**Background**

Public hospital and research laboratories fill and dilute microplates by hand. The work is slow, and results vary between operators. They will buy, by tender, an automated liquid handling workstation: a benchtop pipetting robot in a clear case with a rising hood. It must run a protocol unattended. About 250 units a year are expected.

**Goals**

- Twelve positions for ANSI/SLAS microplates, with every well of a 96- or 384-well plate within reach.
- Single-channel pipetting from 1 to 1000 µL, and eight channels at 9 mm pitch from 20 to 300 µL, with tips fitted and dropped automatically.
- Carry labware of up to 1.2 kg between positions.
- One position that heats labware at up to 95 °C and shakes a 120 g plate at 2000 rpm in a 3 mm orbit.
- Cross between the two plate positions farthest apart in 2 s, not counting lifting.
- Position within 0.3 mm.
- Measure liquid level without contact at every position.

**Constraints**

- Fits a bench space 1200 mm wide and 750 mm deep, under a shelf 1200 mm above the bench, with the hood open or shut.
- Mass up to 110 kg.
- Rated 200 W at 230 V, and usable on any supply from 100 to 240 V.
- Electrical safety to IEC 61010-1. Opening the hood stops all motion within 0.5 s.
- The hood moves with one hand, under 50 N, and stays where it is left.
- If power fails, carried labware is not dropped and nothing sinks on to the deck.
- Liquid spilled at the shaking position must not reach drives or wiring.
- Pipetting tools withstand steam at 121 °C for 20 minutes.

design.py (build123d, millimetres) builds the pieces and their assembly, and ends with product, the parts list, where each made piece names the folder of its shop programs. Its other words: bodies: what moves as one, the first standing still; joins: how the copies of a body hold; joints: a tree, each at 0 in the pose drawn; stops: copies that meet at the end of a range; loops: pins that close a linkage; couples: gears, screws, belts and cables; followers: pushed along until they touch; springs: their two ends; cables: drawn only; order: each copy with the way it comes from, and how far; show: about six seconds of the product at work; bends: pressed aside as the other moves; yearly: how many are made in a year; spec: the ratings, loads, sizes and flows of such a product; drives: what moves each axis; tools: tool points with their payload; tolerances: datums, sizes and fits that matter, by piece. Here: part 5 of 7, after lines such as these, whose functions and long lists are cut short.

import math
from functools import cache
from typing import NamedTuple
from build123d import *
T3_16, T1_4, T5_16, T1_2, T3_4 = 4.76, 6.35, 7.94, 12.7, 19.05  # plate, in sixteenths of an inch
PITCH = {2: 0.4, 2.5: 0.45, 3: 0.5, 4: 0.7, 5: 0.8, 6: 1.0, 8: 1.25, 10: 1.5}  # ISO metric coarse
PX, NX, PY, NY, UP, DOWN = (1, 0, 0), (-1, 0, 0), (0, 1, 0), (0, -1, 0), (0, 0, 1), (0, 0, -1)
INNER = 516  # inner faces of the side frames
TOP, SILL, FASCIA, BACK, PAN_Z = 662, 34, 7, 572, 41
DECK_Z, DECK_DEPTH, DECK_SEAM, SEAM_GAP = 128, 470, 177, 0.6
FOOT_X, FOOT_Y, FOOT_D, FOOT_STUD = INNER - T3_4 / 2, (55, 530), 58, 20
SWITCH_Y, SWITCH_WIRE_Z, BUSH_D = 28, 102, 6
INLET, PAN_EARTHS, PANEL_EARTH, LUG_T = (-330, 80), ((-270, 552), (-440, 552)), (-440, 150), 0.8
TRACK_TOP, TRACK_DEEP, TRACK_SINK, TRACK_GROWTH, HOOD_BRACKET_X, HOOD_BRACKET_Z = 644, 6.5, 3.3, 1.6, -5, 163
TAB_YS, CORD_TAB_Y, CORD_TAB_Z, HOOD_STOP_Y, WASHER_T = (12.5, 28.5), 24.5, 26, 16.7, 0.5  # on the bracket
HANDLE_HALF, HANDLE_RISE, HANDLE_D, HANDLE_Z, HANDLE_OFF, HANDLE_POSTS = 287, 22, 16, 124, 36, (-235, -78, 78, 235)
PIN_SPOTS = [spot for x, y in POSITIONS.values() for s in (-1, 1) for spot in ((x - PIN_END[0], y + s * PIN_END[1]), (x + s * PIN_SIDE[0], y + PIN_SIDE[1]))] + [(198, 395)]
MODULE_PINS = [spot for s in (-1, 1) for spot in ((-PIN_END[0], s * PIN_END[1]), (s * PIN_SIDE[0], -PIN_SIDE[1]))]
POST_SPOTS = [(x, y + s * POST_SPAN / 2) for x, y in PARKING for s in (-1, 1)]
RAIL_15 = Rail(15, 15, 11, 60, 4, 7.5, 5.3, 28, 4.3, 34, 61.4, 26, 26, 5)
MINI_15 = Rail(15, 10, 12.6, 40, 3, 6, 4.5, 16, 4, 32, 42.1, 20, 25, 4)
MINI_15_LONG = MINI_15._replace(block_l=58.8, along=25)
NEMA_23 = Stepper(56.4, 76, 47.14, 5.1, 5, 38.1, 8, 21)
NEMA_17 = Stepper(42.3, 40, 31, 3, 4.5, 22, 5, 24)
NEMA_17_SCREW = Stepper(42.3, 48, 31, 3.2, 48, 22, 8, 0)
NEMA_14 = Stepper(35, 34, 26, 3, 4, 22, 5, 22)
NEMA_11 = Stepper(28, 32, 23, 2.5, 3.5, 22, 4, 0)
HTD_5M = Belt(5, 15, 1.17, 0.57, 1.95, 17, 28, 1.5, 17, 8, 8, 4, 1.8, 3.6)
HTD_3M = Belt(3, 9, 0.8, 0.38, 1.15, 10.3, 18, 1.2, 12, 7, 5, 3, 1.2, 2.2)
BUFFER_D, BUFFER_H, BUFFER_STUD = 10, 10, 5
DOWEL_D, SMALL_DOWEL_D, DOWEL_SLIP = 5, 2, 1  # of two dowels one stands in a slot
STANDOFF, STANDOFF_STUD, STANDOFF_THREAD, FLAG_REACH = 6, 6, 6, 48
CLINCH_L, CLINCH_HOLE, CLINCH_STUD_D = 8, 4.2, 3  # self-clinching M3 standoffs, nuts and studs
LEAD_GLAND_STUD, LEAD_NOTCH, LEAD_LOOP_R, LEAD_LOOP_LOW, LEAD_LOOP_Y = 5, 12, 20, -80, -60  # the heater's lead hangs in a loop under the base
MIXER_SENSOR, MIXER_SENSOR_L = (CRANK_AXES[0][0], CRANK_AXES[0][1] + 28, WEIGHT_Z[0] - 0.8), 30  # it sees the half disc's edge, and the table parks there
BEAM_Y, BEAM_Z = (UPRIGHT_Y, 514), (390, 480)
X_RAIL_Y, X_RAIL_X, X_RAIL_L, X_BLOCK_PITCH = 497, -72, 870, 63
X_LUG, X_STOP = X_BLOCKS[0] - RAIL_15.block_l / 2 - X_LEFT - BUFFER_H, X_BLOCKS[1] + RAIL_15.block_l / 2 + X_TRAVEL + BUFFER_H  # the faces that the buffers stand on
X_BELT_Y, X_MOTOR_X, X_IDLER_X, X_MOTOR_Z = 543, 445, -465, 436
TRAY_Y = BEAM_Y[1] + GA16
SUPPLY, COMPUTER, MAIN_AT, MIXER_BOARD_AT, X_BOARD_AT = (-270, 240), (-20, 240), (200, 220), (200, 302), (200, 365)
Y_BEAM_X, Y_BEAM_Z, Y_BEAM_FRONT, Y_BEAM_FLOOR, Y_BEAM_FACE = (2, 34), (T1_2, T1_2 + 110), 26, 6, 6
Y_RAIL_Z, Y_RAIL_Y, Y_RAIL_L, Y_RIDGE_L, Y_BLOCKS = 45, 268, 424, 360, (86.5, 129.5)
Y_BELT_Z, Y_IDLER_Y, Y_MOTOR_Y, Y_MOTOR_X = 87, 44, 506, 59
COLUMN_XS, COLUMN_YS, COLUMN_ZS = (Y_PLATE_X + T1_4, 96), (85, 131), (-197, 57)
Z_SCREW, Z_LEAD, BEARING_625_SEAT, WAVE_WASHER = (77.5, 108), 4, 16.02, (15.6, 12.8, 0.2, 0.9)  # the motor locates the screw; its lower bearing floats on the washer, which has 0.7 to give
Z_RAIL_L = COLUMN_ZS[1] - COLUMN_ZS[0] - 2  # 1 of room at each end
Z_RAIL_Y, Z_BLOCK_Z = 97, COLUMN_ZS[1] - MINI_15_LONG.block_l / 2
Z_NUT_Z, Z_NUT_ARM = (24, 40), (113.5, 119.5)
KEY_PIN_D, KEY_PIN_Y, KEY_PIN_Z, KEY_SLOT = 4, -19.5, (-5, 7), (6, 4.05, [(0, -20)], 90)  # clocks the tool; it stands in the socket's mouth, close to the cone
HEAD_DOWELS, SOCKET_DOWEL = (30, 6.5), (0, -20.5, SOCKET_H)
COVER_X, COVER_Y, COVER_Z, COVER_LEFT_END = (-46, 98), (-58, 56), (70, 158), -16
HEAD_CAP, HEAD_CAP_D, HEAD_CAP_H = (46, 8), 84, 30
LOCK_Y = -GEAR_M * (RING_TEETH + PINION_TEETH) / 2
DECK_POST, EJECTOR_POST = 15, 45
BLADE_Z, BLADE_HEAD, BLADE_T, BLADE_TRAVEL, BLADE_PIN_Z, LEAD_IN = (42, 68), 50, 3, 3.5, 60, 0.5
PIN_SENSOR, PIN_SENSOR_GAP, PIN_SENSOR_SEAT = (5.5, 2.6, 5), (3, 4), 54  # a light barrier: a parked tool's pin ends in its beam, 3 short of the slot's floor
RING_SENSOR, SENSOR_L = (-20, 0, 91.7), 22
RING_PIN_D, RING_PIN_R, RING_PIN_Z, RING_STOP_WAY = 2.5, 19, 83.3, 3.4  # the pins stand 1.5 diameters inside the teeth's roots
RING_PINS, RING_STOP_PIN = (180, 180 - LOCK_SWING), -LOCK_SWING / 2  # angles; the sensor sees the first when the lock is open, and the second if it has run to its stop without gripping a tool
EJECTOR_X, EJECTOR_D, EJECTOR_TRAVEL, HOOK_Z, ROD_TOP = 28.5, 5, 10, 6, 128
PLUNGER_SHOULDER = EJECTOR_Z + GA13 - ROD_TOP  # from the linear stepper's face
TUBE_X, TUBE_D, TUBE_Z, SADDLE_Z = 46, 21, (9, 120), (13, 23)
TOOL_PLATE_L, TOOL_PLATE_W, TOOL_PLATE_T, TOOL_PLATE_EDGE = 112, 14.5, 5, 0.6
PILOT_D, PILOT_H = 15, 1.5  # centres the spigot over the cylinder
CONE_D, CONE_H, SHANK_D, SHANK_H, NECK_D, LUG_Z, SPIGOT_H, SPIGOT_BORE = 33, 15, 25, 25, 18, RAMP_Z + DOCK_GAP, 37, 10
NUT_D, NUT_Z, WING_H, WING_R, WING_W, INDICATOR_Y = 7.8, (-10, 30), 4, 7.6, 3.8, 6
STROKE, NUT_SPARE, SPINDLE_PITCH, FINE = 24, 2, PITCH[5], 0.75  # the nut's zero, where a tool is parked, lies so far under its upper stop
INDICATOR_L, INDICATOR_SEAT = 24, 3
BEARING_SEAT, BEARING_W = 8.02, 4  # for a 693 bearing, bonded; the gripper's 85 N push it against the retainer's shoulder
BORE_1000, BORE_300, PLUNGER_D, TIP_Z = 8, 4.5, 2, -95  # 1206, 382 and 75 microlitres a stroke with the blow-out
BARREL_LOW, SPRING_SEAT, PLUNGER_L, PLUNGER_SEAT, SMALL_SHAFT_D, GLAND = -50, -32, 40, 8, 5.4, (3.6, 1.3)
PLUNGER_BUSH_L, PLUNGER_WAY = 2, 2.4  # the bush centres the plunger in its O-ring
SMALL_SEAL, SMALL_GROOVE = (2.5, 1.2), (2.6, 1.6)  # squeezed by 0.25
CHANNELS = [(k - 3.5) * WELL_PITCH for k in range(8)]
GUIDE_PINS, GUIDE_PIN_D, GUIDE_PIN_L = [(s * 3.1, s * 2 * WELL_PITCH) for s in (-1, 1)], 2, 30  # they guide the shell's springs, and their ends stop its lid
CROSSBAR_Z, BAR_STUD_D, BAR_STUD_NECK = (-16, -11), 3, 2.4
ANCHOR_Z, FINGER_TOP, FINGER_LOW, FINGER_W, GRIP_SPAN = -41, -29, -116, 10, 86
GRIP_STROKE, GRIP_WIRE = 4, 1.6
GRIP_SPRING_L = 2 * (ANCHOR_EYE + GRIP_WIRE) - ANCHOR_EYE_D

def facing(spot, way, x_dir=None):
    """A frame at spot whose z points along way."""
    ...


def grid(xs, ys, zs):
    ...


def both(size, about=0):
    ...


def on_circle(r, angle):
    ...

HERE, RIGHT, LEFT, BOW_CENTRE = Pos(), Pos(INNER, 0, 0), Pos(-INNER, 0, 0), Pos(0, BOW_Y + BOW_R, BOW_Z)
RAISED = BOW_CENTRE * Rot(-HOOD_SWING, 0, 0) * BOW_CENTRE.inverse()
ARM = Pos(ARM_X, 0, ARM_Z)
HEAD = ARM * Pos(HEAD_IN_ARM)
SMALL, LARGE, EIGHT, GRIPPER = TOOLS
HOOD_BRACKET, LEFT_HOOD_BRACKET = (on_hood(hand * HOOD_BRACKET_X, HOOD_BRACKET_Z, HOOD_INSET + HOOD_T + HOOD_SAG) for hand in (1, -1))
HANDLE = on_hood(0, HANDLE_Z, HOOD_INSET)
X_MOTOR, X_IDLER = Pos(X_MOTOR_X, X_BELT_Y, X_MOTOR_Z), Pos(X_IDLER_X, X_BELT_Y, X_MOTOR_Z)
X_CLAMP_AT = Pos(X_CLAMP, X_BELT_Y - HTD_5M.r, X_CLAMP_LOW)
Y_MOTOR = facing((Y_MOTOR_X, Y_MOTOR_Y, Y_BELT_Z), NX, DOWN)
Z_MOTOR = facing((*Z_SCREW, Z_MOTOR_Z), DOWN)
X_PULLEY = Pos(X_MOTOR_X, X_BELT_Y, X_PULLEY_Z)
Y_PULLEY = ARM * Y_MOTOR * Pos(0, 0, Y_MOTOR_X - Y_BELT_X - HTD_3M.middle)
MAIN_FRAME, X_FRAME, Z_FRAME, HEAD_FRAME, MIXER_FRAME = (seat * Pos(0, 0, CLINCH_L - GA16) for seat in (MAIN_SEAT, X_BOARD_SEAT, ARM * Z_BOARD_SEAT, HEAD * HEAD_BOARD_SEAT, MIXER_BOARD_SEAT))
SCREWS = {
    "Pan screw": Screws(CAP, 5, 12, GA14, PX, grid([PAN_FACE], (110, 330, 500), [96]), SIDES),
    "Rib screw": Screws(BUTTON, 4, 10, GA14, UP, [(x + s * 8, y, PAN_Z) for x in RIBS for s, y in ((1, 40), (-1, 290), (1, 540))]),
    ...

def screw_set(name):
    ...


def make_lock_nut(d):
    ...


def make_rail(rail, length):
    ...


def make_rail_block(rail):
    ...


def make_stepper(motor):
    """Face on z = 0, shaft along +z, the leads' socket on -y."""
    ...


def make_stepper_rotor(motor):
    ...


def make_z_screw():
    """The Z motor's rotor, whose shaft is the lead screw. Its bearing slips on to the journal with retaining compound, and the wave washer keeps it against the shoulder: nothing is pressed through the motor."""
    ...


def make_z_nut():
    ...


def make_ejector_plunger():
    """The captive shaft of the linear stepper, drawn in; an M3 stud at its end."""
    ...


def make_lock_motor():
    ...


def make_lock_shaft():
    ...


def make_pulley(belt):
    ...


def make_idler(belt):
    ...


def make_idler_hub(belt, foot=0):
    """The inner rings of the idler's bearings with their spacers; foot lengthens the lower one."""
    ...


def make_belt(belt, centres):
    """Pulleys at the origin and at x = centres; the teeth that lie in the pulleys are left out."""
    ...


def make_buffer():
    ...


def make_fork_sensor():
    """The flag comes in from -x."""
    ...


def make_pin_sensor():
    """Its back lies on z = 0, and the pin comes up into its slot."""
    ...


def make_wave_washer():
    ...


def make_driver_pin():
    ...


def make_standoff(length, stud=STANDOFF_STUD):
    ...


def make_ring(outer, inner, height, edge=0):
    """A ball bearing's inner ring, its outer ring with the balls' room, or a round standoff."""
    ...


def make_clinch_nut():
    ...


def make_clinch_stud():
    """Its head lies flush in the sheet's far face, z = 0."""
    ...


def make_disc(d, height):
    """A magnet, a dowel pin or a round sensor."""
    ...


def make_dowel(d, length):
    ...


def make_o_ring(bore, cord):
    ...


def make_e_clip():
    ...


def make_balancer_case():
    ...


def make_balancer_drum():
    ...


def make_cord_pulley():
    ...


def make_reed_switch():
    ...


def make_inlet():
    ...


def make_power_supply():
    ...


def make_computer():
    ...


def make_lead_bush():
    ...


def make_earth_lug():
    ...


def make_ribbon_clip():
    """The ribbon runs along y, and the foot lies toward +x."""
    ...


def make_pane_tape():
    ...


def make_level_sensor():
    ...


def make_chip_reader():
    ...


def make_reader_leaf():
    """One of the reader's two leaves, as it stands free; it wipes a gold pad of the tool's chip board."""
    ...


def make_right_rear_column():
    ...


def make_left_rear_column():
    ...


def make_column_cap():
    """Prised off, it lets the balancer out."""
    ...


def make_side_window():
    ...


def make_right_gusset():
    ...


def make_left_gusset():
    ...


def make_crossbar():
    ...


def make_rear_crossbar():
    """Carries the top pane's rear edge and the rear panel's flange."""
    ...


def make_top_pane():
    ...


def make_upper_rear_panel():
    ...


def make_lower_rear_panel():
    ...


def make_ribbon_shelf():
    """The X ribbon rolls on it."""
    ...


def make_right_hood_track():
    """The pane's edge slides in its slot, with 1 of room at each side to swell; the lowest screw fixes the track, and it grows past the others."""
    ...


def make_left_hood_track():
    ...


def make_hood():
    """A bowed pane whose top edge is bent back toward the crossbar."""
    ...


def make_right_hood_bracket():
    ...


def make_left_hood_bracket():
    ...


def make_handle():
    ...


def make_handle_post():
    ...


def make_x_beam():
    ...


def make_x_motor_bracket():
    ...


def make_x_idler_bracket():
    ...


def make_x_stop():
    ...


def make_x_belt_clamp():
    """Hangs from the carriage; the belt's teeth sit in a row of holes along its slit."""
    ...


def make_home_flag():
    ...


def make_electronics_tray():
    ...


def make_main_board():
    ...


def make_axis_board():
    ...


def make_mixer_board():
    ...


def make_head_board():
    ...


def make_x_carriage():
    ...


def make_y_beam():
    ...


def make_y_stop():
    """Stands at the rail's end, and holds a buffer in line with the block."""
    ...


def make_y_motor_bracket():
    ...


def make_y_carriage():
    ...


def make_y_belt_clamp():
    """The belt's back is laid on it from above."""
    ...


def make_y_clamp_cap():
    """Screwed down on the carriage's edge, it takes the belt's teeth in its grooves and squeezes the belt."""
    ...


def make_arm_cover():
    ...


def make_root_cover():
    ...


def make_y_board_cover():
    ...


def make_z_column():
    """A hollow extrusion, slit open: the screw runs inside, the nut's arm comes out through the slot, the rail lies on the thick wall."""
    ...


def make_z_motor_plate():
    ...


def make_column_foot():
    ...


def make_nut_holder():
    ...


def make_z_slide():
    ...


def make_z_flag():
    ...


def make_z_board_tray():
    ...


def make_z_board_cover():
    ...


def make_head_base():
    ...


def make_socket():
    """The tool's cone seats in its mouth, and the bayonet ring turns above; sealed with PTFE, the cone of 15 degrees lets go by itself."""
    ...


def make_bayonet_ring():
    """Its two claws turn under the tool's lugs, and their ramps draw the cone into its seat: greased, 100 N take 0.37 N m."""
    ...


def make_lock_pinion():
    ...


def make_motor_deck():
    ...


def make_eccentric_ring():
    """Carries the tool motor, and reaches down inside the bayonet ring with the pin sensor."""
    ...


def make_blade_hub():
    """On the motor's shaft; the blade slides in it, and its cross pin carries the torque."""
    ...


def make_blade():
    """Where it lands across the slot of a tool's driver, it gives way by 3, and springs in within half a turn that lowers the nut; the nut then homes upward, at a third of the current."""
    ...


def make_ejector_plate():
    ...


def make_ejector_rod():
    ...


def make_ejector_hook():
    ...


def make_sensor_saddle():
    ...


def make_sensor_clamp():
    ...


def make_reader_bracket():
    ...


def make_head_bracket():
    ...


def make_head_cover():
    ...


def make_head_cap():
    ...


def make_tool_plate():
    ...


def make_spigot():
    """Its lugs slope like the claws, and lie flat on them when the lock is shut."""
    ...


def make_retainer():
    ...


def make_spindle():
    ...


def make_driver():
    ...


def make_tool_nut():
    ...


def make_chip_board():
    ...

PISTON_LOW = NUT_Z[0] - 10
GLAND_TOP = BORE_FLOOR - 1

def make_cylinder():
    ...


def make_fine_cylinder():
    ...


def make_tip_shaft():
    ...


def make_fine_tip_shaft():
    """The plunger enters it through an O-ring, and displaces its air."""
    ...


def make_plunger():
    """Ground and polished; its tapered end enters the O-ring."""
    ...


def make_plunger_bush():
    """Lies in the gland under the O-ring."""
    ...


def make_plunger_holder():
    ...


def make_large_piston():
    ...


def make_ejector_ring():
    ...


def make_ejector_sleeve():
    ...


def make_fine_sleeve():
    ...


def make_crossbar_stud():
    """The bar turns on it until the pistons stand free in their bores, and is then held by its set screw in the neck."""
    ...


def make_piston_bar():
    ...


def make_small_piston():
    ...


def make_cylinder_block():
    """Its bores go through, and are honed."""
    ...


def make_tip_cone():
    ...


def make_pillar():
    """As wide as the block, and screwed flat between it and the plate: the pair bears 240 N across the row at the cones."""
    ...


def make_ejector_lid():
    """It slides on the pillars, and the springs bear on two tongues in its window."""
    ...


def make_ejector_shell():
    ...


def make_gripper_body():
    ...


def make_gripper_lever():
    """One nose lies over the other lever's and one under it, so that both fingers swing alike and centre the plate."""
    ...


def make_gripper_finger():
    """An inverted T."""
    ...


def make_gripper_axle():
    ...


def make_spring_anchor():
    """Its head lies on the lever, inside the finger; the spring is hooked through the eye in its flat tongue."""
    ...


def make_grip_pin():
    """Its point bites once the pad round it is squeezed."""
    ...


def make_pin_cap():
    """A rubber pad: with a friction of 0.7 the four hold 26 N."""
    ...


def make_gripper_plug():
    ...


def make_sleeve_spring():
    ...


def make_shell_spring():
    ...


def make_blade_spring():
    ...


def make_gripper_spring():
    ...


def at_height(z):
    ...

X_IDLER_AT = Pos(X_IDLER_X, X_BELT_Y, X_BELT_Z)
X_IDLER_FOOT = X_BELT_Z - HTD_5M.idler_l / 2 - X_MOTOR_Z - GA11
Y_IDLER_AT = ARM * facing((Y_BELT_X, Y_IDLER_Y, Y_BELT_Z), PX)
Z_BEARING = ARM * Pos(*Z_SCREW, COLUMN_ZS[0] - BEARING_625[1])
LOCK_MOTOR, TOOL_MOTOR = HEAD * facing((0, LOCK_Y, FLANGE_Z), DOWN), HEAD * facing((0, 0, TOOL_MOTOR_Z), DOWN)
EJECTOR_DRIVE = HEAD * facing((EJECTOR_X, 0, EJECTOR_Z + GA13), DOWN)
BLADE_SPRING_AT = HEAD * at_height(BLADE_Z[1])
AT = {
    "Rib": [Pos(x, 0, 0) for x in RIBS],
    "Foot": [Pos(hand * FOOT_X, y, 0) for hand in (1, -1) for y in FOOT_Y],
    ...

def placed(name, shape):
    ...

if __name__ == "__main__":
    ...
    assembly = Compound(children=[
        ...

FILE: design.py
        RIGHT * make_right_rear_column(),  # Right rear column-1
        LEFT * make_left_rear_column(),  # Left rear column-1
        *placed("Column cap", make_column_cap()),  # Column cap
        *placed("Side window", make_side_window()),  # Side window
        RIGHT * make_right_gusset(),  # Right gusset-1
        LEFT * make_left_gusset(),  # Left gusset-1
        make_crossbar(),  # Crossbar-1
        make_rear_crossbar(),  # Rear crossbar-1
        make_pane_tape(),  # Pane tape-1
        make_top_pane(),  # Top pane-1
        *placed("Top pane washer", make_ring(9, 4.3, WASHER_T)),  # Top pane washer
        make_upper_rear_panel(),  # Upper rear panel-1
        make_lower_rear_panel(),  # Lower rear panel-1
        make_ribbon_shelf(),  # Ribbon shelf-1
        RAISED * make_hood(),  # Hood-1
        RAISED * RIGHT * HOOD_BRACKET * make_right_hood_bracket(),  # Right hood bracket-1
        RAISED * LEFT * LEFT_HOOD_BRACKET * make_left_hood_bracket(),  # Left hood bracket-1
        RAISED * HANDLE * Pos(0, -HANDLE_OFF, 0) * make_handle(),  # Handle-1
        *placed("Handle post", make_handle_post()),  # Handle post
        *placed("Handle washer", make_ring(9, 4.3, WASHER_T)),  # Handle washer
        *placed("Hood washer", make_ring(9, 4.3, WASHER_T)),  # Hood washer
        *placed("Hood nut", make_lock_nut(4)),  # Hood nut
        RIGHT * make_right_hood_track(),  # Right hood track-1
        LEFT * make_left_hood_track(),  # Left hood track-1
        *placed("Hood buffer", make_buffer()),  # Hood buffer
        *placed("Balancer case", make_balancer_case()),  # Balancer case
        *placed("Balancer drum", make_balancer_drum()),  # Balancer drum
        *placed("Cord pulley", make_cord_pulley()),  # Cord pulley
        RIGHT * Pos(0, SWITCH_Y, HOOD_BRACKET_Z) * make_reed_switch(),  # Hood switch-1
        RAISED * RIGHT * facing((HOOD_BRACKET_X, SWITCH_Y, HOOD_BRACKET_Z), PX) * make_disc(6, 3),  # Hood magnet-1
        make_x_beam(),  # X beam-1
        Pos(X_RAIL_X, X_RAIL_Y, BEAM_Z[1]) * make_rail(RAIL_15, X_RAIL_L),  # X rail-1
        *placed("X block", make_rail_block(RAIL_15)),  # X block
        Pos(X_STOP, X_RAIL_Y, BEAM_Z[1]) * make_x_stop(),  # X stop-1
        *placed("X buffer", make_buffer()),  # X buffer
        X_MOTOR * make_x_motor_bracket(),  # X motor bracket-1
        X_MOTOR * make_stepper(NEMA_23),  # X motor-1
        X_MOTOR * make_stepper_rotor(NEMA_23),  # X rotor-1
        *placed("X motor nut", make_lock_nut(4)),  # X motor nut
        X_PULLEY * make_pulley(HTD_5M),  # X pulley-1
        X_IDLER * make_x_idler_bracket(),  # X idler bracket-1
        X_IDLER_AT * make_idler(HTD_5M),  # X idler-1
        X_IDLER_AT * make_idler_hub(HTD_5M, X_IDLER_FOOT),  # X idler hub-1
        *placed("X idler nut", make_lock_nut(5)),  # X idler nut
        X_IDLER_AT * make_belt(HTD_5M, X_MOTOR_X - X_IDLER_X),  # X belt-1
        X_CLAMP_AT * make_x_belt_clamp(),  # X belt clamp-1
        *placed("Home sensor", make_fork_sensor()),  # Home sensor
        *placed("Home flag", make_home_flag()),  # Home flag
        make_electronics_tray(),  # Electronics tray-1
        facing((SUPPLY[0], TRAY_Y, SUPPLY[1]), PY, NX) * make_power_supply(),  # Power supply-1
        facing((COMPUTER[0], TRAY_Y, COMPUTER[1]), PY, NX) * make_computer(),  # Computer-1
        facing((INLET[0], BACK, INLET[1]), PY, NX) * make_inlet(),  # Mains inlet-1
        *placed("Earth lug", make_earth_lug()),  # Earth lug
        *placed("Earth nut", make_lock_nut(4)),  # Earth nut
        *placed("Panel earth nut", make_lock_nut(4)),  # Panel earth nut
        *placed("Ribbon clip", make_ribbon_clip()),  # Ribbon clip
        *placed("Clip clinch nut", make_clinch_nut()),  # Clip clinch nut
        *placed("Clip stud", make_clinch_stud()),  # Clip stud
        *placed("Clip nut", make_lock_nut(3)),  # Clip nut
        *placed("Lead bush", make_lead_bush()),  # Lead bush
        *placed("Clinch standoff", make_ring(CLINCH_HOLE, 3, CLINCH_L)),  # Clinch standoff
        *placed("Clinch nut", make_clinch_nut()),  # Clinch nut
        *placed("Board standoff", make_standoff(STANDOFF)),  # Board standoff
        MAIN_FRAME * make_main_board(),  # Main board-1
        MIXER_FRAME * make_mixer_board(),  # Mixer board-1
        *placed("Axis board", make_axis_board()),  # Axis board
        HEAD_FRAME * make_head_board(),  # Head board-1
        ARM * make_x_carriage(),  # X carriage-1
        *placed("X block dowel", make_dowel(DOWEL_D, 12)),  # X block dowel
        *placed("Y beam dowel", make_dowel(DOWEL_D, 12)),  # Y beam dowel
        ARM * make_y_beam(),  # Y beam-1
        ARM * facing((Y_BEAM_X[1], Y_RAIL_Y, Y_RAIL_Z), PX) * make_rail(MINI_15, Y_RAIL_L),  # Y rail-1
        *placed("Y block", make_rail_block(MINI_15)),  # Y block
        *placed("Y stop", make_y_stop()),  # Y stop
        *placed("Y buffer", make_buffer()),  # Y buffer
        ARM * make_y_motor_bracket(),  # Y motor bracket-1
        ARM * Y_MOTOR * make_stepper(NEMA_17),  # Y motor-1
        ARM * Y_MOTOR * make_stepper_rotor(NEMA_17),  # Y rotor-1
        Y_PULLEY * make_pulley(HTD_3M),  # Y pulley-1
        Y_IDLER_AT * make_idler(HTD_3M),  # Y idler-1
        Y_IDLER_AT * make_idler_hub(HTD_3M),  # Y idler hub-1
        Y_IDLER_AT * make_belt(HTD_3M, Y_MOTOR_Y - Y_IDLER_Y),  # Y belt-1
        ARM * make_y_carriage(),  # Y carriage-1
        ARM * make_y_belt_clamp(),  # Y belt clamp-1

        ARM * make_y_clamp_cap(),  # Y clamp cap-1
        ARM * make_arm_cover(),  # Arm cover-1
        ARM * make_root_cover(),  # Root cover-1
        ARM * make_y_board_cover(),  # Y board cover-1
        ARM * make_z_column(),  # Z column-1
        ARM * make_z_motor_plate(),  # Z motor plate-1
        ARM * make_column_foot(),  # Column foot-1
        ARM * Z_MOTOR * make_stepper(NEMA_17_SCREW),  # Z motor-1
        ARM * Z_MOTOR * make_z_screw(),  # Z lead screw-1
        ARM * Pos(*Z_SCREW, Z_NUT_Z[1]) * make_z_nut(),  # Z nut-1
        Z_BEARING * make_ring(16, 9, 5, 0.3),  # Z bearing outer-1
        Z_BEARING * make_ring(8.5, 5, 5),  # Z bearing inner-1
        Z_BEARING * at_height(-WAVE_WASHER[3]) * make_wave_washer(),  # Z wave washer-1
        ARM * facing((COLUMN_XS[1], Z_RAIL_Y, sum(COLUMN_ZS) / 2), PX, UP) * make_rail(MINI_15_LONG, Z_RAIL_L),  # Z rail-1
        ARM * facing((COLUMN_XS[1], Z_RAIL_Y, Z_BLOCK_Z), PX, UP) * make_rail_block(MINI_15_LONG),  # Z block-1
        ARM * make_nut_holder(),  # Nut holder-1
        ARM * make_z_slide(),  # Z slide-1
        ARM * make_z_flag(),  # Z flag-1
        ARM * make_z_board_tray(),  # Z board tray-1
        ARM * make_z_board_cover(),  # Z board cover-1
        HEAD * make_head_base(),  # Head base-1
        HEAD * make_socket(),  # Socket-1
        *placed("Head dowel", make_dowel(SMALL_DOWEL_D, 10)),  # Head dowel
        HEAD * Pos(SOCKET_DOWEL) * at_height(-5) * make_dowel(SMALL_DOWEL_D, 10),  # Socket dowel-1
        HEAD * Pos(0, KEY_PIN_Y, KEY_PIN_Z[0]) * make_dowel(KEY_PIN_D, KEY_PIN_Z[1] - KEY_PIN_Z[0]),  # Key pin-1
        HEAD * make_bayonet_ring(),  # Bayonet ring-1
        *placed("Ring pin", make_dowel(RING_PIN_D, 8)),  # Ring pin
        HEAD * Pos(*on_circle(RING_PIN_R, RING_STOP_PIN), RING_PIN_Z) * make_dowel(RING_PIN_D, 12),  # Ring stop pin-1
        HEAD * Pos(0, LOCK_Y, 0) * make_lock_pinion(),  # Lock pinion-1
        LOCK_MOTOR * make_lock_motor(),  # Lock motor-1
        LOCK_MOTOR * make_lock_shaft(),  # Lock shaft-1
        *placed("Deck post", make_standoff(DECK_POST)),  # Deck post
        HEAD * make_motor_deck(),  # Motor deck-1
        HEAD * make_eccentric_ring(),  # Eccentric ring-1
        TOOL_MOTOR * make_stepper(NEMA_14),  # Tool motor-1
        TOOL_MOTOR * make_stepper_rotor(NEMA_14),  # Tool rotor-1
        HEAD * make_blade(),  # Blade-1
        HEAD * make_blade_hub(),  # Blade hub-1
        HEAD * facing((-4, 0, BLADE_PIN_Z), PX) * make_dowel(2, 8),  # Blade pin-1
        BLADE_SPRING_AT * make_blade_spring(),  # Blade spring-1
        HEAD * Pos(RING_SENSOR) * make_disc(4, SENSOR_L),  # Proximity sensor-1
        HEAD * Pos(0, INDICATOR_Y, PIN_SENSOR_SEAT) * make_pin_sensor(),  # Pin sensor-1
        *placed("Ejector post", make_standoff(EJECTOR_POST, 10)),  # Ejector post
        HEAD * make_ejector_plate(),  # Ejector plate-1
        EJECTOR_DRIVE * make_stepper(NEMA_11),  # Ejector drive-1
        EJECTOR_DRIVE * make_ejector_plunger(),  # Ejector plunger-1
        HEAD * Pos(EJECTOR_X, 0, 0) * make_ejector_rod(),  # Ejector rod-1
        HEAD * make_ejector_hook(),  # Ejector hook-1
        HEAD * make_sensor_saddle(),  # Sensor saddle-1
        HEAD * make_sensor_clamp(),  # Sensor clamp-1
        HEAD * Pos(TUBE_X, 0, TUBE_Z[0]) * make_level_sensor(),  # Level sensor-1
        HEAD * make_reader_bracket(),  # Reader bracket-1
        HEAD * make_chip_reader(),  # Chip reader-1
        *placed("Reader leaf", make_reader_leaf()),  # Reader leaf
        HEAD * make_head_bracket(),  # Head bracket-1
        HEAD * make_head_cover(),  # Head cover-1
        HEAD * Pos(*HEAD_CAP, COVER_Z[1]) * make_head_cap(),  # Head cap-1
        *placed("Tool plate", make_tool_plate()),  # Tool plate
        *placed("Spigot", make_spigot()),  # Spigot
        *placed("Retainer", make_retainer()),  # Retainer
        *placed("Spindle bearing outer", make_ring(8, 5.2, BEARING_W, 0.3)),  # Spindle bearing outer
        *placed("Spindle bearing inner", make_ring(4.8, 3, BEARING_W)),  # Spindle bearing inner
        *placed("Spindle", make_spindle()),  # Spindle
        *placed("Driver", make_driver()),  # Driver
        *placed("Driver pin", make_driver_pin()),  # Driver pin
        *placed("Tool nut", make_tool_nut()),  # Tool nut
        *placed("Indicator pin", make_disc(1.5, INDICATOR_L)),  # Indicator pin
        *placed("Chip board", make_chip_board()),  # Chip board
        SMALL * make_fine_cylinder(),  # Fine cylinder-1
        SMALL * make_fine_tip_shaft(),  # Fine tip shaft-1
        SMALL * make_plunger_holder(),  # Plunger holder-1
        SMALL * at_height(PISTON_LOW + PLUNGER_SEAT - PLUNGER_L) * make_plunger(),  # Plunger-1
        SMALL * at_height(GLAND_TOP - GLAND[1] - PLUNGER_BUSH_L) * make_plunger_bush(),  # Plunger bush-1
        SMALL * at_height(GLAND_TOP - GLAND[1] / 2) * make_o_ring(PLUNGER_D, 1),  # Plunger seal-1
        SMALL * make_fine_sleeve(),  # Fine sleeve-1
        LARGE * make_cylinder(),  # Cylinder-1
        LARGE * make_tip_shaft(),  # Tip shaft-1
        LARGE * make_large_piston(),  # Large piston-1
        LARGE * at_height(PISTON_LOW + 3) * make_o_ring(5.5, 1.5),  # Large piston seal-1
        LARGE * make_ejector_sleeve(),  # Ejector sleeve-1
        *placed("Ejector ring", make_ejector_ring()),  # Ejector ring
        *placed("Sleeve spring", make_sleeve_spring()),  # Sleeve spring
        EIGHT * make_crossbar_stud(),  # Crossbar stud-1
        EIGHT * make_piston_bar(),  # Piston bar-1
        *placed("Small piston", make_small_piston()),  # Small piston
        *placed("Small piston seal", make_o_ring(*SMALL_SEAL)),  # Small piston seal
        EIGHT * make_cylinder_block(),  # Cylinder block-1
        *placed("Tip cone", make_tip_cone()),  # Tip cone
        *placed("Cone seal", make_o_ring(3.8, 1)),  # Cone seal
        *placed("Pillar", make_pillar()),  # Pillar
        *placed("Guide pin", make_dowel(GUIDE_PIN_D, GUIDE_PIN_L)),  # Guide pin
        *placed("Shell spring", make_shell_spring()),  # Shell spring
        EIGHT * make_ejector_lid(),  # Ejector lid-1
        EIGHT * make_ejector_shell(),  # Ejector shell-1
        GRIPPER * make_gripper_body(),  # Gripper body-1
        GRIPPER * make_gripper_plug(),  # Gripper plug-1
        *placed("Gripper lever", make_gripper_lever()),  # Gripper lever
        *placed("Gripper finger", make_gripper_finger()),  # Gripper finger
        *placed("Gripper axle", make_gripper_axle()),  # Gripper axle
        *placed("Axle clip", make_e_clip()),  # Axle clip
        *placed("Spring anchor", make_spring_anchor()),  # Spring anchor
        GRIPPER * facing((0, -GRIP_SPRING_L / 2, ANCHOR_Z), PY) * make_gripper_spring(),  # Gripper spring-1
        *placed("Grip pin", make_grip_pin()),  # Grip pin
        *placed("Pin cap", make_pin_cap()),  # Pin cap
        *screw_set("Pan screw"),  # Pan screw, thread lock
        *screw_set("Rib screw"),  # Rib screw, thread lock
        *screw_set("Beam screw"),  # Beam screw
        *screw_set("Frame screw"),  # Frame screw
        *screw_set("Skirt screw"),  # Skirt screw
        *screw_set("Top rail screw"),  # Top rail screw
        *screw_set("Rear column screw"),  # Rear column screw
        *screw_set("Balancer screw"),  # Balancer screw
        *screw_set("Cord pulley screw"),  # Cord pulley screw
        *screw_set("Gusset screw"),  # Gusset screw
        *screw_set("Crossbar screw"),  # Crossbar screw
        *screw_set("Rear crossbar screw"),  # Rear crossbar screw
        *screw_set("Track screw"),  # Track screw
        *screw_set("Hood screw"),  # Hood screw
        *screw_set("Handle screw"),  # Handle screw
        *screw_set("Top pane screw"),  # Top pane screw
        *screw_set("Upper panel screw"),  # Upper panel screw, thread lock
        *screw_set("Lower panel screw"),  # Lower panel screw, thread lock
        *screw_set("Shelf screw"),  # Shelf screw, thread lock
        *screw_set("Wall screw"),  # Wall screw, thread lock
        *screw_set("Wall foot screw"),  # Wall foot screw, thread lock
        *screw_set("Deck screw"),  # Deck screw
        *screw_set("Holder screw"),  # Holder screw
        *screw_set("Module screw"),  # Module screw
        *screw_set("Module stop screw"),  # Module stop screw
        *screw_set("Mixer base screw"),  # Mixer base screw
        *screw_set("Mixer motor screw"),  # Mixer motor screw
        *screw_set("Crank set screw"),  # Crank set screw, thread lock
        *screw_set("Housing screw"),  # Housing screw
        *screw_set("Clamp jaw screw"),  # Clamp jaw screw
        *screw_set("Opener screw"),  # Opener screw
        *screw_set("Lead clip screw"),  # Lead clip screw, thread lock
        *screw_set("X rail screw"),  # X rail screw
        *screw_set("X stop screw"),  # X stop screw
        *screw_set("X bracket screw"),  # X bracket screw, thread lock
        *screw_set("X motor screw"),  # X motor screw
        *screw_set("X pulley screw"),  # X pulley screw, thread lock
        *screw_set("X idler screw"),  # X idler screw
        *screw_set("X clamp screw"),  # X clamp screw
        *screw_set("Flag screw"),  # Flag screw, thread lock
        *screw_set("Sensor screw"),  # Sensor screw
        *screw_set("Tray screw"),  # Tray screw, thread lock
        *screw_set("Tray foot screw"),  # Tray foot screw, thread lock
        *screw_set("Supply screw"),  # Supply screw, thread lock
        *screw_set("Computer screw"),  # Computer screw, thread lock
        *screw_set("Earth screw"),  # Earth screw
        *screw_set("Panel earth screw"),  # Panel earth screw
        *screw_set("X block screw"),  # X block screw
        *screw_set("Y beam screw"),  # Y beam screw
        *screw_set("Y rail screw"),  # Y rail screw
        *screw_set("Y stop screw"),  # Y stop screw
        *screw_set("Y idler screw"),  # Y idler screw, thread lock
        *screw_set("Y motor screw"),  # Y motor screw
        *screw_set("Y pulley screw"),  # Y pulley screw, thread lock
        *screw_set("Y bracket screw"),  # Y bracket screw, thread lock
        *screw_set("Y block screw"),  # Y block screw
        *screw_set("Y clamp screw"),  # Y clamp screw
        *screw_set("Y cap screw"),  # Y cap screw
        *screw_set("Column screw"),  # Column screw
        *screw_set("Roof screw"),  # Roof screw, thread lock
        *screw_set("Root cover screw"),  # Root cover screw, thread lock
        *screw_set("Y board cover screw"),  # Y board cover screw, thread lock
        *screw_set("Z motor screw"),  # Z motor screw
        *screw_set("Column cap screw"),  # Column cap screw
        *screw_set("Z rail screw"),  # Z rail screw
        *screw_set("Z nut screw"),  # Z nut screw
        *screw_set("Z block screw"),  # Z block screw
        *screw_set("Nut arm screw"),  # Nut arm screw
        *screw_set("Z flag screw"),  # Z flag screw, thread lock
        *screw_set("Z tray screw"),  # Z tray screw, thread lock
        *screw_set("Z board cover screw"),  # Z board cover screw, thread lock
        *screw_set("Head screw"),  # Head screw
        *screw_set("Socket screw"),  # Socket screw
        *screw_set("Lock motor screw"),  # Lock motor screw
        *screw_set("Pinion set screw"),  # Pinion set screw, thread lock
        *screw_set("Motor deck screw"),  # Motor deck screw
        *screw_set("Blade set screw"),  # Blade set screw, thread lock
        *screw_set("Tool motor screw"),  # Tool motor screw
        *screw_set("Flange screw"),  # Flange screw
        *screw_set("Ejector drive screw"),  # Ejector drive screw, thread lock
        *screw_set("Ejector plate screw"),  # Ejector plate screw, thread lock
        *screw_set("Hook screw"),  # Hook screw
        *screw_set("Saddle screw"),  # Saddle screw
        *screw_set("Sensor clamp screw"),  # Sensor clamp screw
        *screw_set("Reader bracket screw"),  # Reader bracket screw, thread lock
        *screw_set("Reader screw"),  # Reader screw, thread lock
        *screw_set("Head bracket screw"),  # Head bracket screw, thread lock
        *screw_set("Head cover screw"),  # Head cover screw, thread lock
        *screw_set("Head side screw"),  # Head side screw, thread lock
        *screw_set("Spigot screw"),  # Spigot screw, thread lock
        *screw_set("Retainer screw"),  # Retainer screw, thread lock
        *screw_set("Chip screw"),  # Chip screw
        *screw_set("Sleeve screw"),  # Sleeve screw, thread lock
        *screw_set("Shell screw"),  # Shell screw, thread lock
        *screw_set("Cylinder block screw"),  # Cylinder block screw
        *screw_set("Piston bar screw"),  # Piston bar screw, thread lock
        *screw_set("Pillar screw"),  # Pillar screw
        *screw_set("Gripper screw"),  # Gripper screw
        *screw_set("Finger screw"),  # Finger screw
        *screw_set("Ribbon clip screw"),  # Ribbon clip screw, thread lock
        *screw_set("Board screw"),  # Board screw
    ])


# ---------------------------------------------------------------- the product
def listed(name):
    """Set screws, an idler's axle and screws too short to keep their preload go in with thread lock, unless a lock nut holds them or they hold a circuit board."""
    s = SCREWS.get(name)
    return f"{name}, thread lock" if s and (s.grip < s.d or name == "Y idler screw") and not name.lower().endswith(("earth screw", "chip screw", "board screw")) else name


def every(*names):
    return [f"{listed(name)}-{k + 1}" for name in names for k in range(len(AT.get(name, [0])))]


def share(k, of, *names):
    """The k-th of so many equal shares of each piece's copies."""
    return [copy for name in names for n in [len(every(name)) // of] for copy in every(name)[k * n:(k + 1) * n]]


def made(material, finish, *names, **more):
    return {name: {"folder": name.lower().replace(" ", "_"), "material": material, "finish": finish, **more} for name in names}


def bought(what, *names, **more):
    return {name: {"bought": what, **more} for name in names}


def thread(male, d, spots, way, length, pitch=None):
    return [{"male": male, "d": d, "pitch": pitch or PITCH[d], "from": list(spot), "to": list(Vector(spot) + Vector(way) * length)} for spot in spots]


def stud(d, length, top=0, pitch=None):
    return thread(True, d, [(0, 0, top)], DOWN, length, pitch)


def block_threads(rail):
    return thread(False, rail.screw, grid(both(rail.along), both(rail.across), [rail.top]), DOWN, rail.deep)


def motor_threads(motor):
    return thread(False, motor.hole, grid(both(motor.square), both(motor.square), [0]), DOWN, motor.deep)


def standoff(length, end=STANDOFF_STUD):
    return {"bought": f"male-female hexagon standoff M3 x {length} + {end}, 5.5 across flats, brass", "material": "brass C360", "finish": "nickel",
            "threads": stud(3, end - 0.75, -0.75) + thread(False, 3, [(0, 0, length)], DOWN, min(length - 1.5, STANDOFF_THREAD))}


def deck_threads(xs):
    return [t for d, spots in ((4, PIN_SPOTS), (6, POST_SPOTS)) for t in thread(False, d, [(x, y, DECK_Z) for x, y in spots if xs[0] < x < xs[1]], DOWN, T5_16)]


ALU, ALU_SHEET, PROFILE, STEEL, STAINLESS, FREE_STAINLESS = "aluminium 6061-T6", "aluminium 5052-H32", "aluminium 6063-T6", "steel DC01", "stainless steel 304", "stainless steel 303"
POM, BRASS, ACRYLIC = "acetal (POM)", "brass C360", "acrylic"
BLUE, DARK, LIGHT, BLACK, WHITE, SILVER, BRIGHT = "#1a1c96 paint", "#55585c paint", "#cfd0cc paint", "#1c1c1e plastic", "#f0efe8 plastic", "aluminium", "stainless steel"
MILKY = "#c9d1d8 plastic"
NUT_STUD = stud(6, 4, NUT_Z[0] + 5.5, FINE)
MOTOR = {"material": "mild steel S235", "finish": "#26262a paint"}
GROUND = {"material": "bearing steel 100Cr6", "finish": "steel"}
# The pipettes are autoclaved in steam of up to 126 C: their bearings, pins and screws are stainless, and their seals EPDM
A2, EPDM = {"material": STAINLESS, "finish": BRIGHT}, {"material": "rubber EPDM", "finish": "black rubber"}
PIPETTE_SCREWS = ("Spigot screw", "Retainer screw", "Chip screw", "Sleeve screw", "Shell screw", "Cylinder block screw", "Piston bar screw", "Pillar screw")
X_DRIVE, Y_DRIVE = "stepper motor NEMA 23, 76 long, 2.8 A, 1.9 N m", "stepper motor NEMA 17, 40 long, 1.5 A, 0.42 N m"
Z_DRIVE = "lead screw stepper motor NEMA 17, 48 long, 1.7 A, 0.52 N m, lead screw 8 x 4 with nut"
TOOL_DRIVE, LOCK_DRIVE = "stepper motor NEMA 14, 34 long, 0.8 A, 0.18 N m", "gear motor 20 mm, 24 V 0.3 A, 0.35 N m at 30 rpm"
EJECT_DRIVE = "captive linear actuator, stepper NEMA 11, 0.6 A, 10 stroke, 50 N"
OPEN_DRIVE = "captive linear actuator, stepper NEMA 11, 0.6 A, self-locking lead of 0.635, 10 stroke, 100 N"
X_GUIDE, Y_GUIDE = "profile rail and carriage 15, standard, 870 long, two carriages", "profile rail and carriage miniature 15, standard, 424 long, two carriages"
Z_GUIDE = "profile rail and carriage miniature 15, long, 252 long"
X_ROLLER, Y_ROLLER = "toothed idler HTD 5M, 16 teeth, on ball bearings, bore 5", "toothed idler HTD 3M, 16 teeth, on ball bearings, bore 4"
BALANCER = "spring balancer winch with friction brake, 20 N, 1 m of braided cord"
READER = "two-pole spring contact block, gold"
THRUST_PIN = "sprung lateral thrust pin, round tapered head 12, M6, 3 N in any direction"

# Turned studs (locator pins, posts, cylinders, pistons, the plug) go in with thread lock; product names only their threads
PIECES = {
    **made(STEEL, DARK, "Base pan", "Partition"),
    **made(PROFILE, SILVER, "Rib", "X beam", "Y beam"),
    **made(PROFILE, LIGHT, "Z column"),
    **made(ALU, LIGHT, "Right side plate", "Left side plate", "Left corner block", "Right rear column", "Left rear column"),
    **made(POM, "#cfd0cc plastic", "Column cap"),
    **made(ALU, BLUE, "Left deck", threads=deck_threads((-INNER, DECK_SEAM))),
    **made(ALU, BLUE, "Right deck", threads=deck_threads((DECK_SEAM, INNER))),
    **made(ALU, BLUE, "Clamp housing"),
    **made(ALU, BLUE, "Mixer table", threads=thread(False, 4, [(x, y, 0) for x, y in MODULE_PINS], DOWN, T5_16)),
    **made(ALU_SHEET, BLUE, "Left wall", "Right wall", "Head cover", "Head cap"),
    **made(FREE_STAINLESS, BRIGHT, "Locator pin", "Module pin", threads=stud(4, 5.9, -1.1)),
    **made(FREE_STAINLESS, BRIGHT, "Parking post", "Rear parking post", threads=stud(6, 5.5, -2)),
    **made(ALU, DARK, "Gripper holder", "Right skirt", "Left skirt", "Right gusset", "Left gusset"),
    **made("steel C45", "blackened steel", "Mixer crank"),
    **made("stainless steel 316", BRIGHT, "Plunger"),
    **made(POM, WHITE, "Module stop", "Plunger bush", "Ejector sleeve", "Fine sleeve", "Ejector shell"),
    **made("PP", MILKY, "Waste tub"),
    **made(STAINLESS, BRIGHT, "Tub ring", "Rack half", "Right hood bracket", "Left hood bracket", "Home flag", "Z flag", "Ejector hook", "Reader bracket", "Ejector ring", "Ejector lid"),
    **made(ALU, SILVER, "Module plate", "Mixer base", "Right side frame", "Left side frame", "Crossbar", "Rear crossbar", "Handle post", "X belt clamp", "X carriage", "Y stop", "Y carriage", "Y belt clamp", "Y clamp cap", "Z motor plate",
           "Column foot", "Nut holder", "Z slide", "Head base", "Socket", "Motor deck", "Eccentric ring", "Sensor saddle", "Sensor clamp", "Gripper body", "Gripper lever", "Gripper finger"),
    **made(ALU, "#e9e9e6 paint", "Handle"),
    **made(ACRYLIC, "clear", "Side window", "Top pane", "Hood"),
    **made(STEEL, LIGHT, "Upper rear panel", "Lower rear panel", "Y board cover", "Z board cover"),
    **made(ALU_SHEET, LIGHT, "Arm cover", "Root cover"),
    **made(STEEL, "zinc steel", "Ribbon shelf", "X motor bracket", "X idler bracket", "Electronics tray", "Y motor bracket", "Z board tray", "Ejector plate", "Head bracket"),
    **made("mild steel S235", "zinc steel", "X stop"),
    **made("FR4", "green plastic", "Main board", "Axis board", "Mixer board", "Head board", "Chip board"),
    **made(FREE_STAINLESS, BRIGHT, "Blade", "Blade hub", "Ejector rod", "Spigot", "Retainer", "Driver", "Tip shaft", "Fine tip shaft", "Cylinder block", "Tip cone", "Gripper axle", "Spring anchor", "Grip pin",
           "Pillar", "Idler crank"),
    **made(BRASS, "brass", "Lock pinion"), **made(POM, BLACK, "Clamp slide"),
    **made("phosphor bronze", "bronze", "Bayonet ring"),
    **made(POM, BLACK, "Clamp jaw", "Right hood track", "Left hood track"),
    **made("rubber", "black rubber", "Pin cap"),
    **made(ALU, SILVER, "Tool plate", threads=thread(False, 12, [(0, 0, PILOT_H)], DOWN, PILOT_H + TOOL_PLATE_T, 1)),
    **made(STAINLESS, BRIGHT, "Spindle", threads=stud(5, SPIGOT_H - 3, SPIGOT_H - 5)),
    **made(BRASS, "brass", "Tool nut", threads=thread(False, 5, [(0, 0, NUT_Z[1])], DOWN, 10) + thread(False, 6, [(0, 0, NUT_Z[0])], UP, 7, FINE)),
    **made(FREE_STAINLESS, BRIGHT, "Cylinder", "Fine cylinder", threads=stud(12, 3.2, -0.3, 1)),
    **made(FREE_STAINLESS, BRIGHT, "Large piston", "Plunger holder", "Gripper plug", "Crossbar stud", threads=NUT_STUD),
    **made(ALU, SILVER, "Piston bar", threads=thread(False, 2.5, grid([0], CHANNELS, [CROSSBAR_Z[0]]), UP, 5)),
    **made(POM, WHITE, "Small piston", threads=stud(2.5, 3.6, CROSSBAR_Z[0] + 4.5)),
    **made(STAINLESS, BRIGHT, "Sleeve spring", "Shell spring", "Blade spring", "Clamp spring"),
    **made("spring steel", "steel", "Gripper spring"),
    **made(ALU, SILVER, "Drip tray"), **made(PROFILE, SILVER, "Drain pipe"), **made(FREE_STAINLESS, BRIGHT, "Opener pin"),
    **bought("levelling foot 58, stud M10", "Foot", material=STAINLESS, finish="chrome", grams=150, threads=stud(10, FOOT_STUD + 8, SILL + FOOT_STUD)),
    **bought(THRUST_PIN, "Thrust pin", material=STAINLESS, finish=BRIGHT, threads=stud(6, 7)), **bought(THRUST_PIN, "Thrust pin head", material=STAINLESS, finish=BRIGHT),
    **bought("box of 96 pipette tips, ANSI/SLAS", "Tip box", material="PP", finish=WHITE, grams=110, prop=True),
    **bought("reagent reservoir 400 mL, ANSI/SLAS", "Reagent tray", material="PP", finish=MILKY, prop=True),
    **bought(X_GUIDE, "X rail", **GROUND), **bought(X_GUIDE, "X block", **GROUND, grams=180, threads=block_threads(RAIL_15)),
    **bought(Y_GUIDE, "Y rail", **GROUND), **bought(Y_GUIDE, "Y block", **GROUND, grams=59, threads=block_threads(MINI_15)),
    **bought(Z_GUIDE, "Z rail", **GROUND), **bought(Z_GUIDE, "Z block", **GROUND, grams=92, threads=block_threads(MINI_15_LONG)),
    **bought("rubber buffer 10 x 10 with stud M4", "Hood buffer", "X buffer", "Y buffer", material="rubber", finish="black rubber", threads=stud(4, BUFFER_STUD)),
    **bought(BALANCER, "Balancer case", "Balancer drum", material="PA6", finish=BLACK, grams=30),
    **bought("cord pulley 18 on a ball bearing, bore 3", "Cord pulley", material=POM, finish=WHITE),
    **bought("two-channel reed safety switch 24 V 0.5 A", "Hood switch", material="ABS", finish=BLACK),
    **bought("MAGNET 6x3", "Hood magnet"),
    **bought(X_DRIVE, "X motor", **MOTOR, grams=980), **bought(X_DRIVE, "X rotor", **GROUND),
    **bought(Y_DRIVE, "Y motor", "Mixer motor", **MOTOR, grams=260, threads=motor_threads(NEMA_17)), **bought(Y_DRIVE, "Y rotor", "Mixer rotor", **GROUND),
    **bought(Z_DRIVE, "Z motor", **MOTOR, grams=300), **bought(Z_DRIVE, "Z lead screw", **GROUND, grams=150),
    **bought(Z_DRIVE, "Z nut", material=BRASS, finish="brass", threads=thread(False, 3, grid([0], both(16), [0]), UP, 3.5)),
    **bought(TOOL_DRIVE, "Tool motor", **MOTOR, grams=160, threads=motor_threads(NEMA_14)), **bought(TOOL_DRIVE, "Tool rotor", **GROUND),
    **bought(LOCK_DRIVE, "Lock motor", **GROUND, grams=42, threads=thread(False, 2.5, grid(both(15), [0], [0]), DOWN, 4)), **bought(LOCK_DRIVE, "Lock shaft", **GROUND),
    **bought(EJECT_DRIVE, "Ejector drive", **MOTOR, grams=110, threads=motor_threads(NEMA_11)),
    **bought(EJECT_DRIVE, "Ejector plunger", **GROUND, threads=stud(3, 5, PLUNGER_SHOULDER + 5)),
    **bought(OPEN_DRIVE, "Opener drive", **MOTOR, grams=110, threads=motor_threads(NEMA_11)), **bought(OPEN_DRIVE, "Opener plunger", **GROUND, threads=stud(3, 5, PLUNGER_SHOULDER + 5)),
    **{f"{axis} pulley": {"bought": f"timing pulley HTD {belt.pitch}M, 16 teeth, {belt.width} mm belt, bore {belt.bore}", "material": ALU, "finish": SILVER,
                          "threads": thread(False, belt.grub, [(0, belt.hub / 2, belt.hub_l - 3)], NY, (belt.hub - belt.bore) / 2)} for axis, belt in (("X", HTD_5M), ("Y", HTD_3M))},
    **bought(X_ROLLER, "X idler", "X idler hub", material=ALU, finish=SILVER), **bought(Y_ROLLER, "Y idler", "Y idler hub", material=ALU, finish=SILVER),
    **bought("timing belt round-tooth 5 mm, 15 wide, endless, 1900 long, 380 teeth", "X belt", material="rubber", finish="black rubber", flexible=True),
    **bought("timing belt round-tooth 3 mm, 9 wide, endless, 972 long, 324 teeth", "Y belt", material="rubber", finish="black rubber", flexible=True),
    **bought("slotted optical sensor 5 V, gap 5", "Home sensor", material="PC", finish=BLACK),
    **bought("inductive proximity sensor 4 x 22, 24 V", "Proximity sensor", material=STAINLESS, finish=BRIGHT),
    **bought("miniature slotted optical sensor 5 V, gap 3, with leads", "Pin sensor", material="PC", finish=BLACK),
    **bought("inductive proximity sensor M5 x 30, range 1.5, 24 V", "Mixer sensor", material=STAINLESS, finish=BRIGHT, threads=stud(5, MIXER_SENSOR_L, pitch=0.5)), **bought("ISO4035 M5x0.5", "Mixer sensor nut"),
    **bought("self-adhesive silicone foil heater 66 x 60, 24 V 40 W with thermistor, thermal fuse and high-flex lead", "Module heater", material="silicone", finish="#b5482f plastic"),
    **bought("insulating washer M3, 7 x 3.2 x 2, PPS", "Module washer", material="PPS-GF40", finish=BLACK),
    **bought("aluminium round spacer M3 x 25, plain, outside 6", "Opener spacer", material=ALU, finish=SILVER),
    **bought("wrapped composite bush 8 x 10 x 12", "Opener bush", material="mild steel S235", finish="steel", grams=2.54),
    **bought("rubber grommet for a 12 mm hole, 12 x 8, 2 mm panel", "Drain grommet", material="rubber", finish="black rubber", grams=0.95, flexible=True),
    **bought("miniature brass cable gland M6 x 1, cable 2 to 3.2 mm, IP68", "Lead gland", material=BRASS, finish="nickel", threads=stud(6, LEAD_GLAND_STUD)),
    **bought("nylon P-clip 3 mm, 10 wide, M4, black", "Lead clip", material="PA6", finish=BLACK),
    **bought("wave spring washer for bearing 625, 15.6 x 12.8 x 0.2, 20 N", "Z wave washer", material="spring steel", finish="steel", flexible=True),
    **bought("slotted spring pin ISO 8752 1 x 8, heavy duty, stainless, 0.4 kN", "Driver pin", material="stainless spring steel 301", finish=BRIGHT, flexible=True),
    **bought("confocal infrared level sensor in a tube of 21, 5 V", "Level sensor", material=ALU, finish=SILVER, grams=70),  # an optics maker's unit, built to order
    **bought(READER, "Chip reader", material="PA6", finish=BLACK, threads=thread(False, 2.5, [(-15, 36, 15)], PX, 4.2)), **bought(READER, "Reader leaf", material="phosphor bronze", finish="gold", flexible=True),
    **bought("enclosed power supply 100-240 V to 24 V 200 W", "Power supply", material=ALU_SHEET, finish=SILVER, grams=660, threads=thread(False, 4, grid(both(150), both(50), [0]), UP, 4)),
    **bought("fanless embedded computer 24 V 25 W, VESA 100", "Computer", material=ALU, finish=BLACK, grams=1300, threads=thread(False, 4, grid(both(100), both(100), [0]), UP, 6)),
    **bought("IEC C14 inlet with filter, fuse and switch, 250 V 4 A, snap-in", "Mains inlet", material="PA6", finish=BLACK, grams=45),
    **bought("ring terminal M4, 1.5 mm2", "Earth lug", material="copper", finish="tin"),
    **bought("push-in cable bush for a hole of 6, nylon", "Lead bush", material="PA6", finish=BLACK),
    **bought("screw-mount clip for a ribbon 11 wide, nylon, M3", "Ribbon clip", material="PA6", finish=WHITE),
    **bought("double-sided acrylic foam tape 19 x 0.6", "Pane tape", material="rubber", finish="grey rubber"),
    **bought("ISO10511 M4", "Hood nut", "X motor nut", "Earth nut", "Panel earth nut"), **bought("ISO7040 M5", "X idler nut"),
    **bought("DIN137 M4", "Hood washer", "Handle washer", "Top pane washer"),
    "Board standoff": standoff(STANDOFF), "Deck post": standoff(DECK_POST), "Ejector post": standoff(EJECTOR_POST, 10),
    **bought("STANDOFF M3x8", "Clinch standoff"), **bought("CLINCH M3", "Clinch nut", "Clip clinch nut"), **bought("STUD M3x8", "Clip stud"), **bought("ISO10511 M3", "Clip nut"),
    **bought("BEARING 625", "Z bearing outer", "Z bearing inner", "Table bearing outer", "Table bearing inner", "Base bearing outer", "Base bearing inner"),
    **bought("BEARING 693", "Spindle bearing outer", "Spindle bearing inner", material="stainless steel 420", finish=BRIGHT),
    **bought("ISO2338 1.5x24", "Indicator pin", **A2), **bought("ISO2338 2.5x8", "Ring pin"), **bought("ISO2338 2x30", "Guide pin", **A2), **bought("DIN6799 3.2", "Axle clip"),
    **bought("ISO2338 2.5x12", "Ring stop pin"), **bought("ISO2338 2x8", "Blade pin"), **bought("ISO2338 4x12", "Key pin"),
    **bought("ISO2338 5x12", "X block dowel", "Y beam dowel"), **bought("ISO2338 2x10", "Head dowel", "Socket dowel"),
    **bought("ORING 5.5x1.5", "Large piston seal", **EPDM), **bought("ORING 2.5x1.2", "Small piston seal", **EPDM), **bought("ORING 3.8x1", "Cone seal", **EPDM), **bought("ORING 2x1", "Plunger seal", **EPDM),
    **{listed(name): {"bought": f"{s.kind} M{s.d}x{s.length}", **(A2 if name in PIPETTE_SCREWS else {})} for name, s in SCREWS.items()},
}

TOOL_NAMES = ("fine pipette", "large pipette", "eight-channel pipette", "gripper")
SPINDLE_SET, NUT_SET = ("Spindle", "Spindle bearing inner", "Driver", "Driver pin"), ("Tool nut", "Indicator pin")
TOOL_TOP = ("Tool plate", "Spigot", "Spigot screw", "Retainer", "Retainer screw", "Spindle bearing outer", "Chip board", "Chip screw")
LEVER_SET = ("Gripper lever", "Gripper finger", "Finger screw", "Spring anchor", "Grip pin", "Pin cap")
TOOL_BODY = [every("Fine cylinder", "Fine tip shaft", "Plunger bush", "Plunger seal") + ["Sleeve spring-1"], every("Cylinder", "Tip shaft") + ["Sleeve spring-2"],
             every("Cylinder block", "Cylinder block screw", "Tip cone", "Cone seal", "Pillar", "Pillar screw", "Guide pin", "Shell spring"), every("Gripper body", "Gripper screw", "Gripper axle", "Axle clip", "Gripper spring")]
TOOL_RAM = [every("Plunger holder", "Plunger"), every("Large piston", "Large piston seal"), every("Crossbar stud", "Piston bar", "Piston bar screw", "Small piston", "Small piston seal"), every("Gripper plug")]
TOOL_SLEEVE = [share(k, 2, "Ejector ring", "Sleeve screw") + every(name) for k, name in enumerate(("Fine sleeve", "Ejector sleeve"))] + [every("Ejector lid", "Ejector shell", "Shell screw")]
STROKES = (STROKE, STROKE, STROKE, GRIP_STROKE)

BODIES = {
    "frame": every("Base pan"),
    "hood": every("Hood", "Right hood bracket", "Left hood bracket", "Hood screw", "Hood washer", "Hood nut", "Hood magnet", "Handle", "Handle post", "Handle screw", "Handle washer"),
    "right balancer": ["Balancer drum-1"], "left balancer": ["Balancer drum-2"],
    "x rotor": every("X rotor", "X pulley", "X pulley screw"), "x idler": every("X idler"),
    "mixer crank": every("Mixer rotor", "Mixer crank", "Crank set screw") + ["Table bearing inner-1"],
    **{f"idler crank {k + 1}": share(k, 3, "Idler crank", "Base bearing inner") + [f"Table bearing inner-{k + 2}"] for k in range(3)},
    "mixer table": every("Mixer table", "Table bearing outer", "Module washer", "Module plate", "Module heater", "Lead gland", "Module screw", "Module pin", "Module stop", "Module stop screw", "Clamp housing", "Housing screw", "Clamp spring"),
    "clamp jaw": every("Clamp jaw", "Clamp jaw screw", "Clamp slide"), "clamp opener": every("Opener plunger", "Opener pin"),

    "arm": every("X block", "X carriage", "X block dowel", "Y beam dowel", "Y stop", "Y stop screw", "X block screw", "X belt clamp", "X clamp screw", "Y beam", "Y beam screw", "Y rail", "Y rail screw", "Y buffer", "Y motor bracket", "Y bracket screw", "Y motor",
                 "Y motor screw", "Y idler hub", "Y idler screw", "Y belt", "Arm cover", "Roof screw", "Root cover", "Root cover screw", "Y board cover", "Y board cover screw")
    + share(0, 2, "Home flag", "Flag screw") + share(1, 4, "Home sensor", "Sensor screw") + ["Axis board-2"] + every("Board standoff") + share(5, 6, "Board screw") + every("Lead bush")[2:4]
    + share(3, 5, "Ribbon clip screw") + ["Ribbon clip-4"] + every("Ribbon clip")[5:] + every("Clip stud", "Clip nut"),
    "y rotor": every("Y rotor", "Y pulley", "Y pulley screw"), "y idler": every("Y idler"),
    "column": every("Y block", "Y carriage", "Y block screw", "Y belt clamp", "Y clamp screw", "Y clamp cap", "Y cap screw", "Z column", "Column screw", "Z motor plate", "Z motor", "Z motor screw", "Column foot", "Column cap screw",
                    "Z bearing outer", "Z wave washer", "Z rail", "Z rail screw", "Z board tray", "Z tray screw", "Z board cover", "Z board cover screw")
    + share(1, 2, "Home flag", "Flag screw") + share(1, 2, "Home sensor", "Sensor screw") + ["Axis board-3"] + share(2, 5, "Clinch standoff") + share(2, 6, "Board screw") + every("Clinch nut")[3:]
    + every("Ribbon clip")[1:3] + every("Ribbon clip screw")[1:3] + every("Clip clinch nut")[1:],
    "z screw": every("Z lead screw", "Z bearing inner"),
    "head": every("Z block", "Z nut", "Nut holder", "Z nut screw", "Nut arm screw", "Z slide", "Z block screw", "Z flag", "Z flag screw", "Head base", "Head screw", "Socket", "Socket screw", "Lock motor",
                  "Lock motor screw", "Deck post", "Motor deck", "Motor deck screw", "Eccentric ring", "Flange screw", "Tool motor", "Tool motor screw", "Proximity sensor", "Pin sensor", "Ejector post", "Ejector plate",
                  "Ejector plate screw", "Ejector drive", "Ejector drive screw", "Sensor saddle", "Saddle screw", "Sensor clamp", "Sensor clamp screw", "Level sensor", "Reader bracket", "Reader bracket screw",
                  "Chip reader", "Reader leaf", "Reader screw", "Head bracket", "Head bracket screw", "Head board", "Head cover", "Head cover screw", "Head side screw", "Head cap") + share(3, 5, "Clinch standoff") + share(3, 6, "Board screw")
    + every("Head dowel", "Socket dowel", "Key pin") + ["Lead bush-2", "Ribbon clip-5"] + share(4, 5, "Ribbon clip screw"),
    "tool rotor": every("Tool rotor", "Blade hub", "Blade set screw", "Blade pin", "Blade spring"), "blade": every("Blade"),
    "bayonet": every("Bayonet ring", "Ring pin", "Ring stop pin"), "pinion": every("Lock shaft", "Lock pinion", "Pinion set screw"),
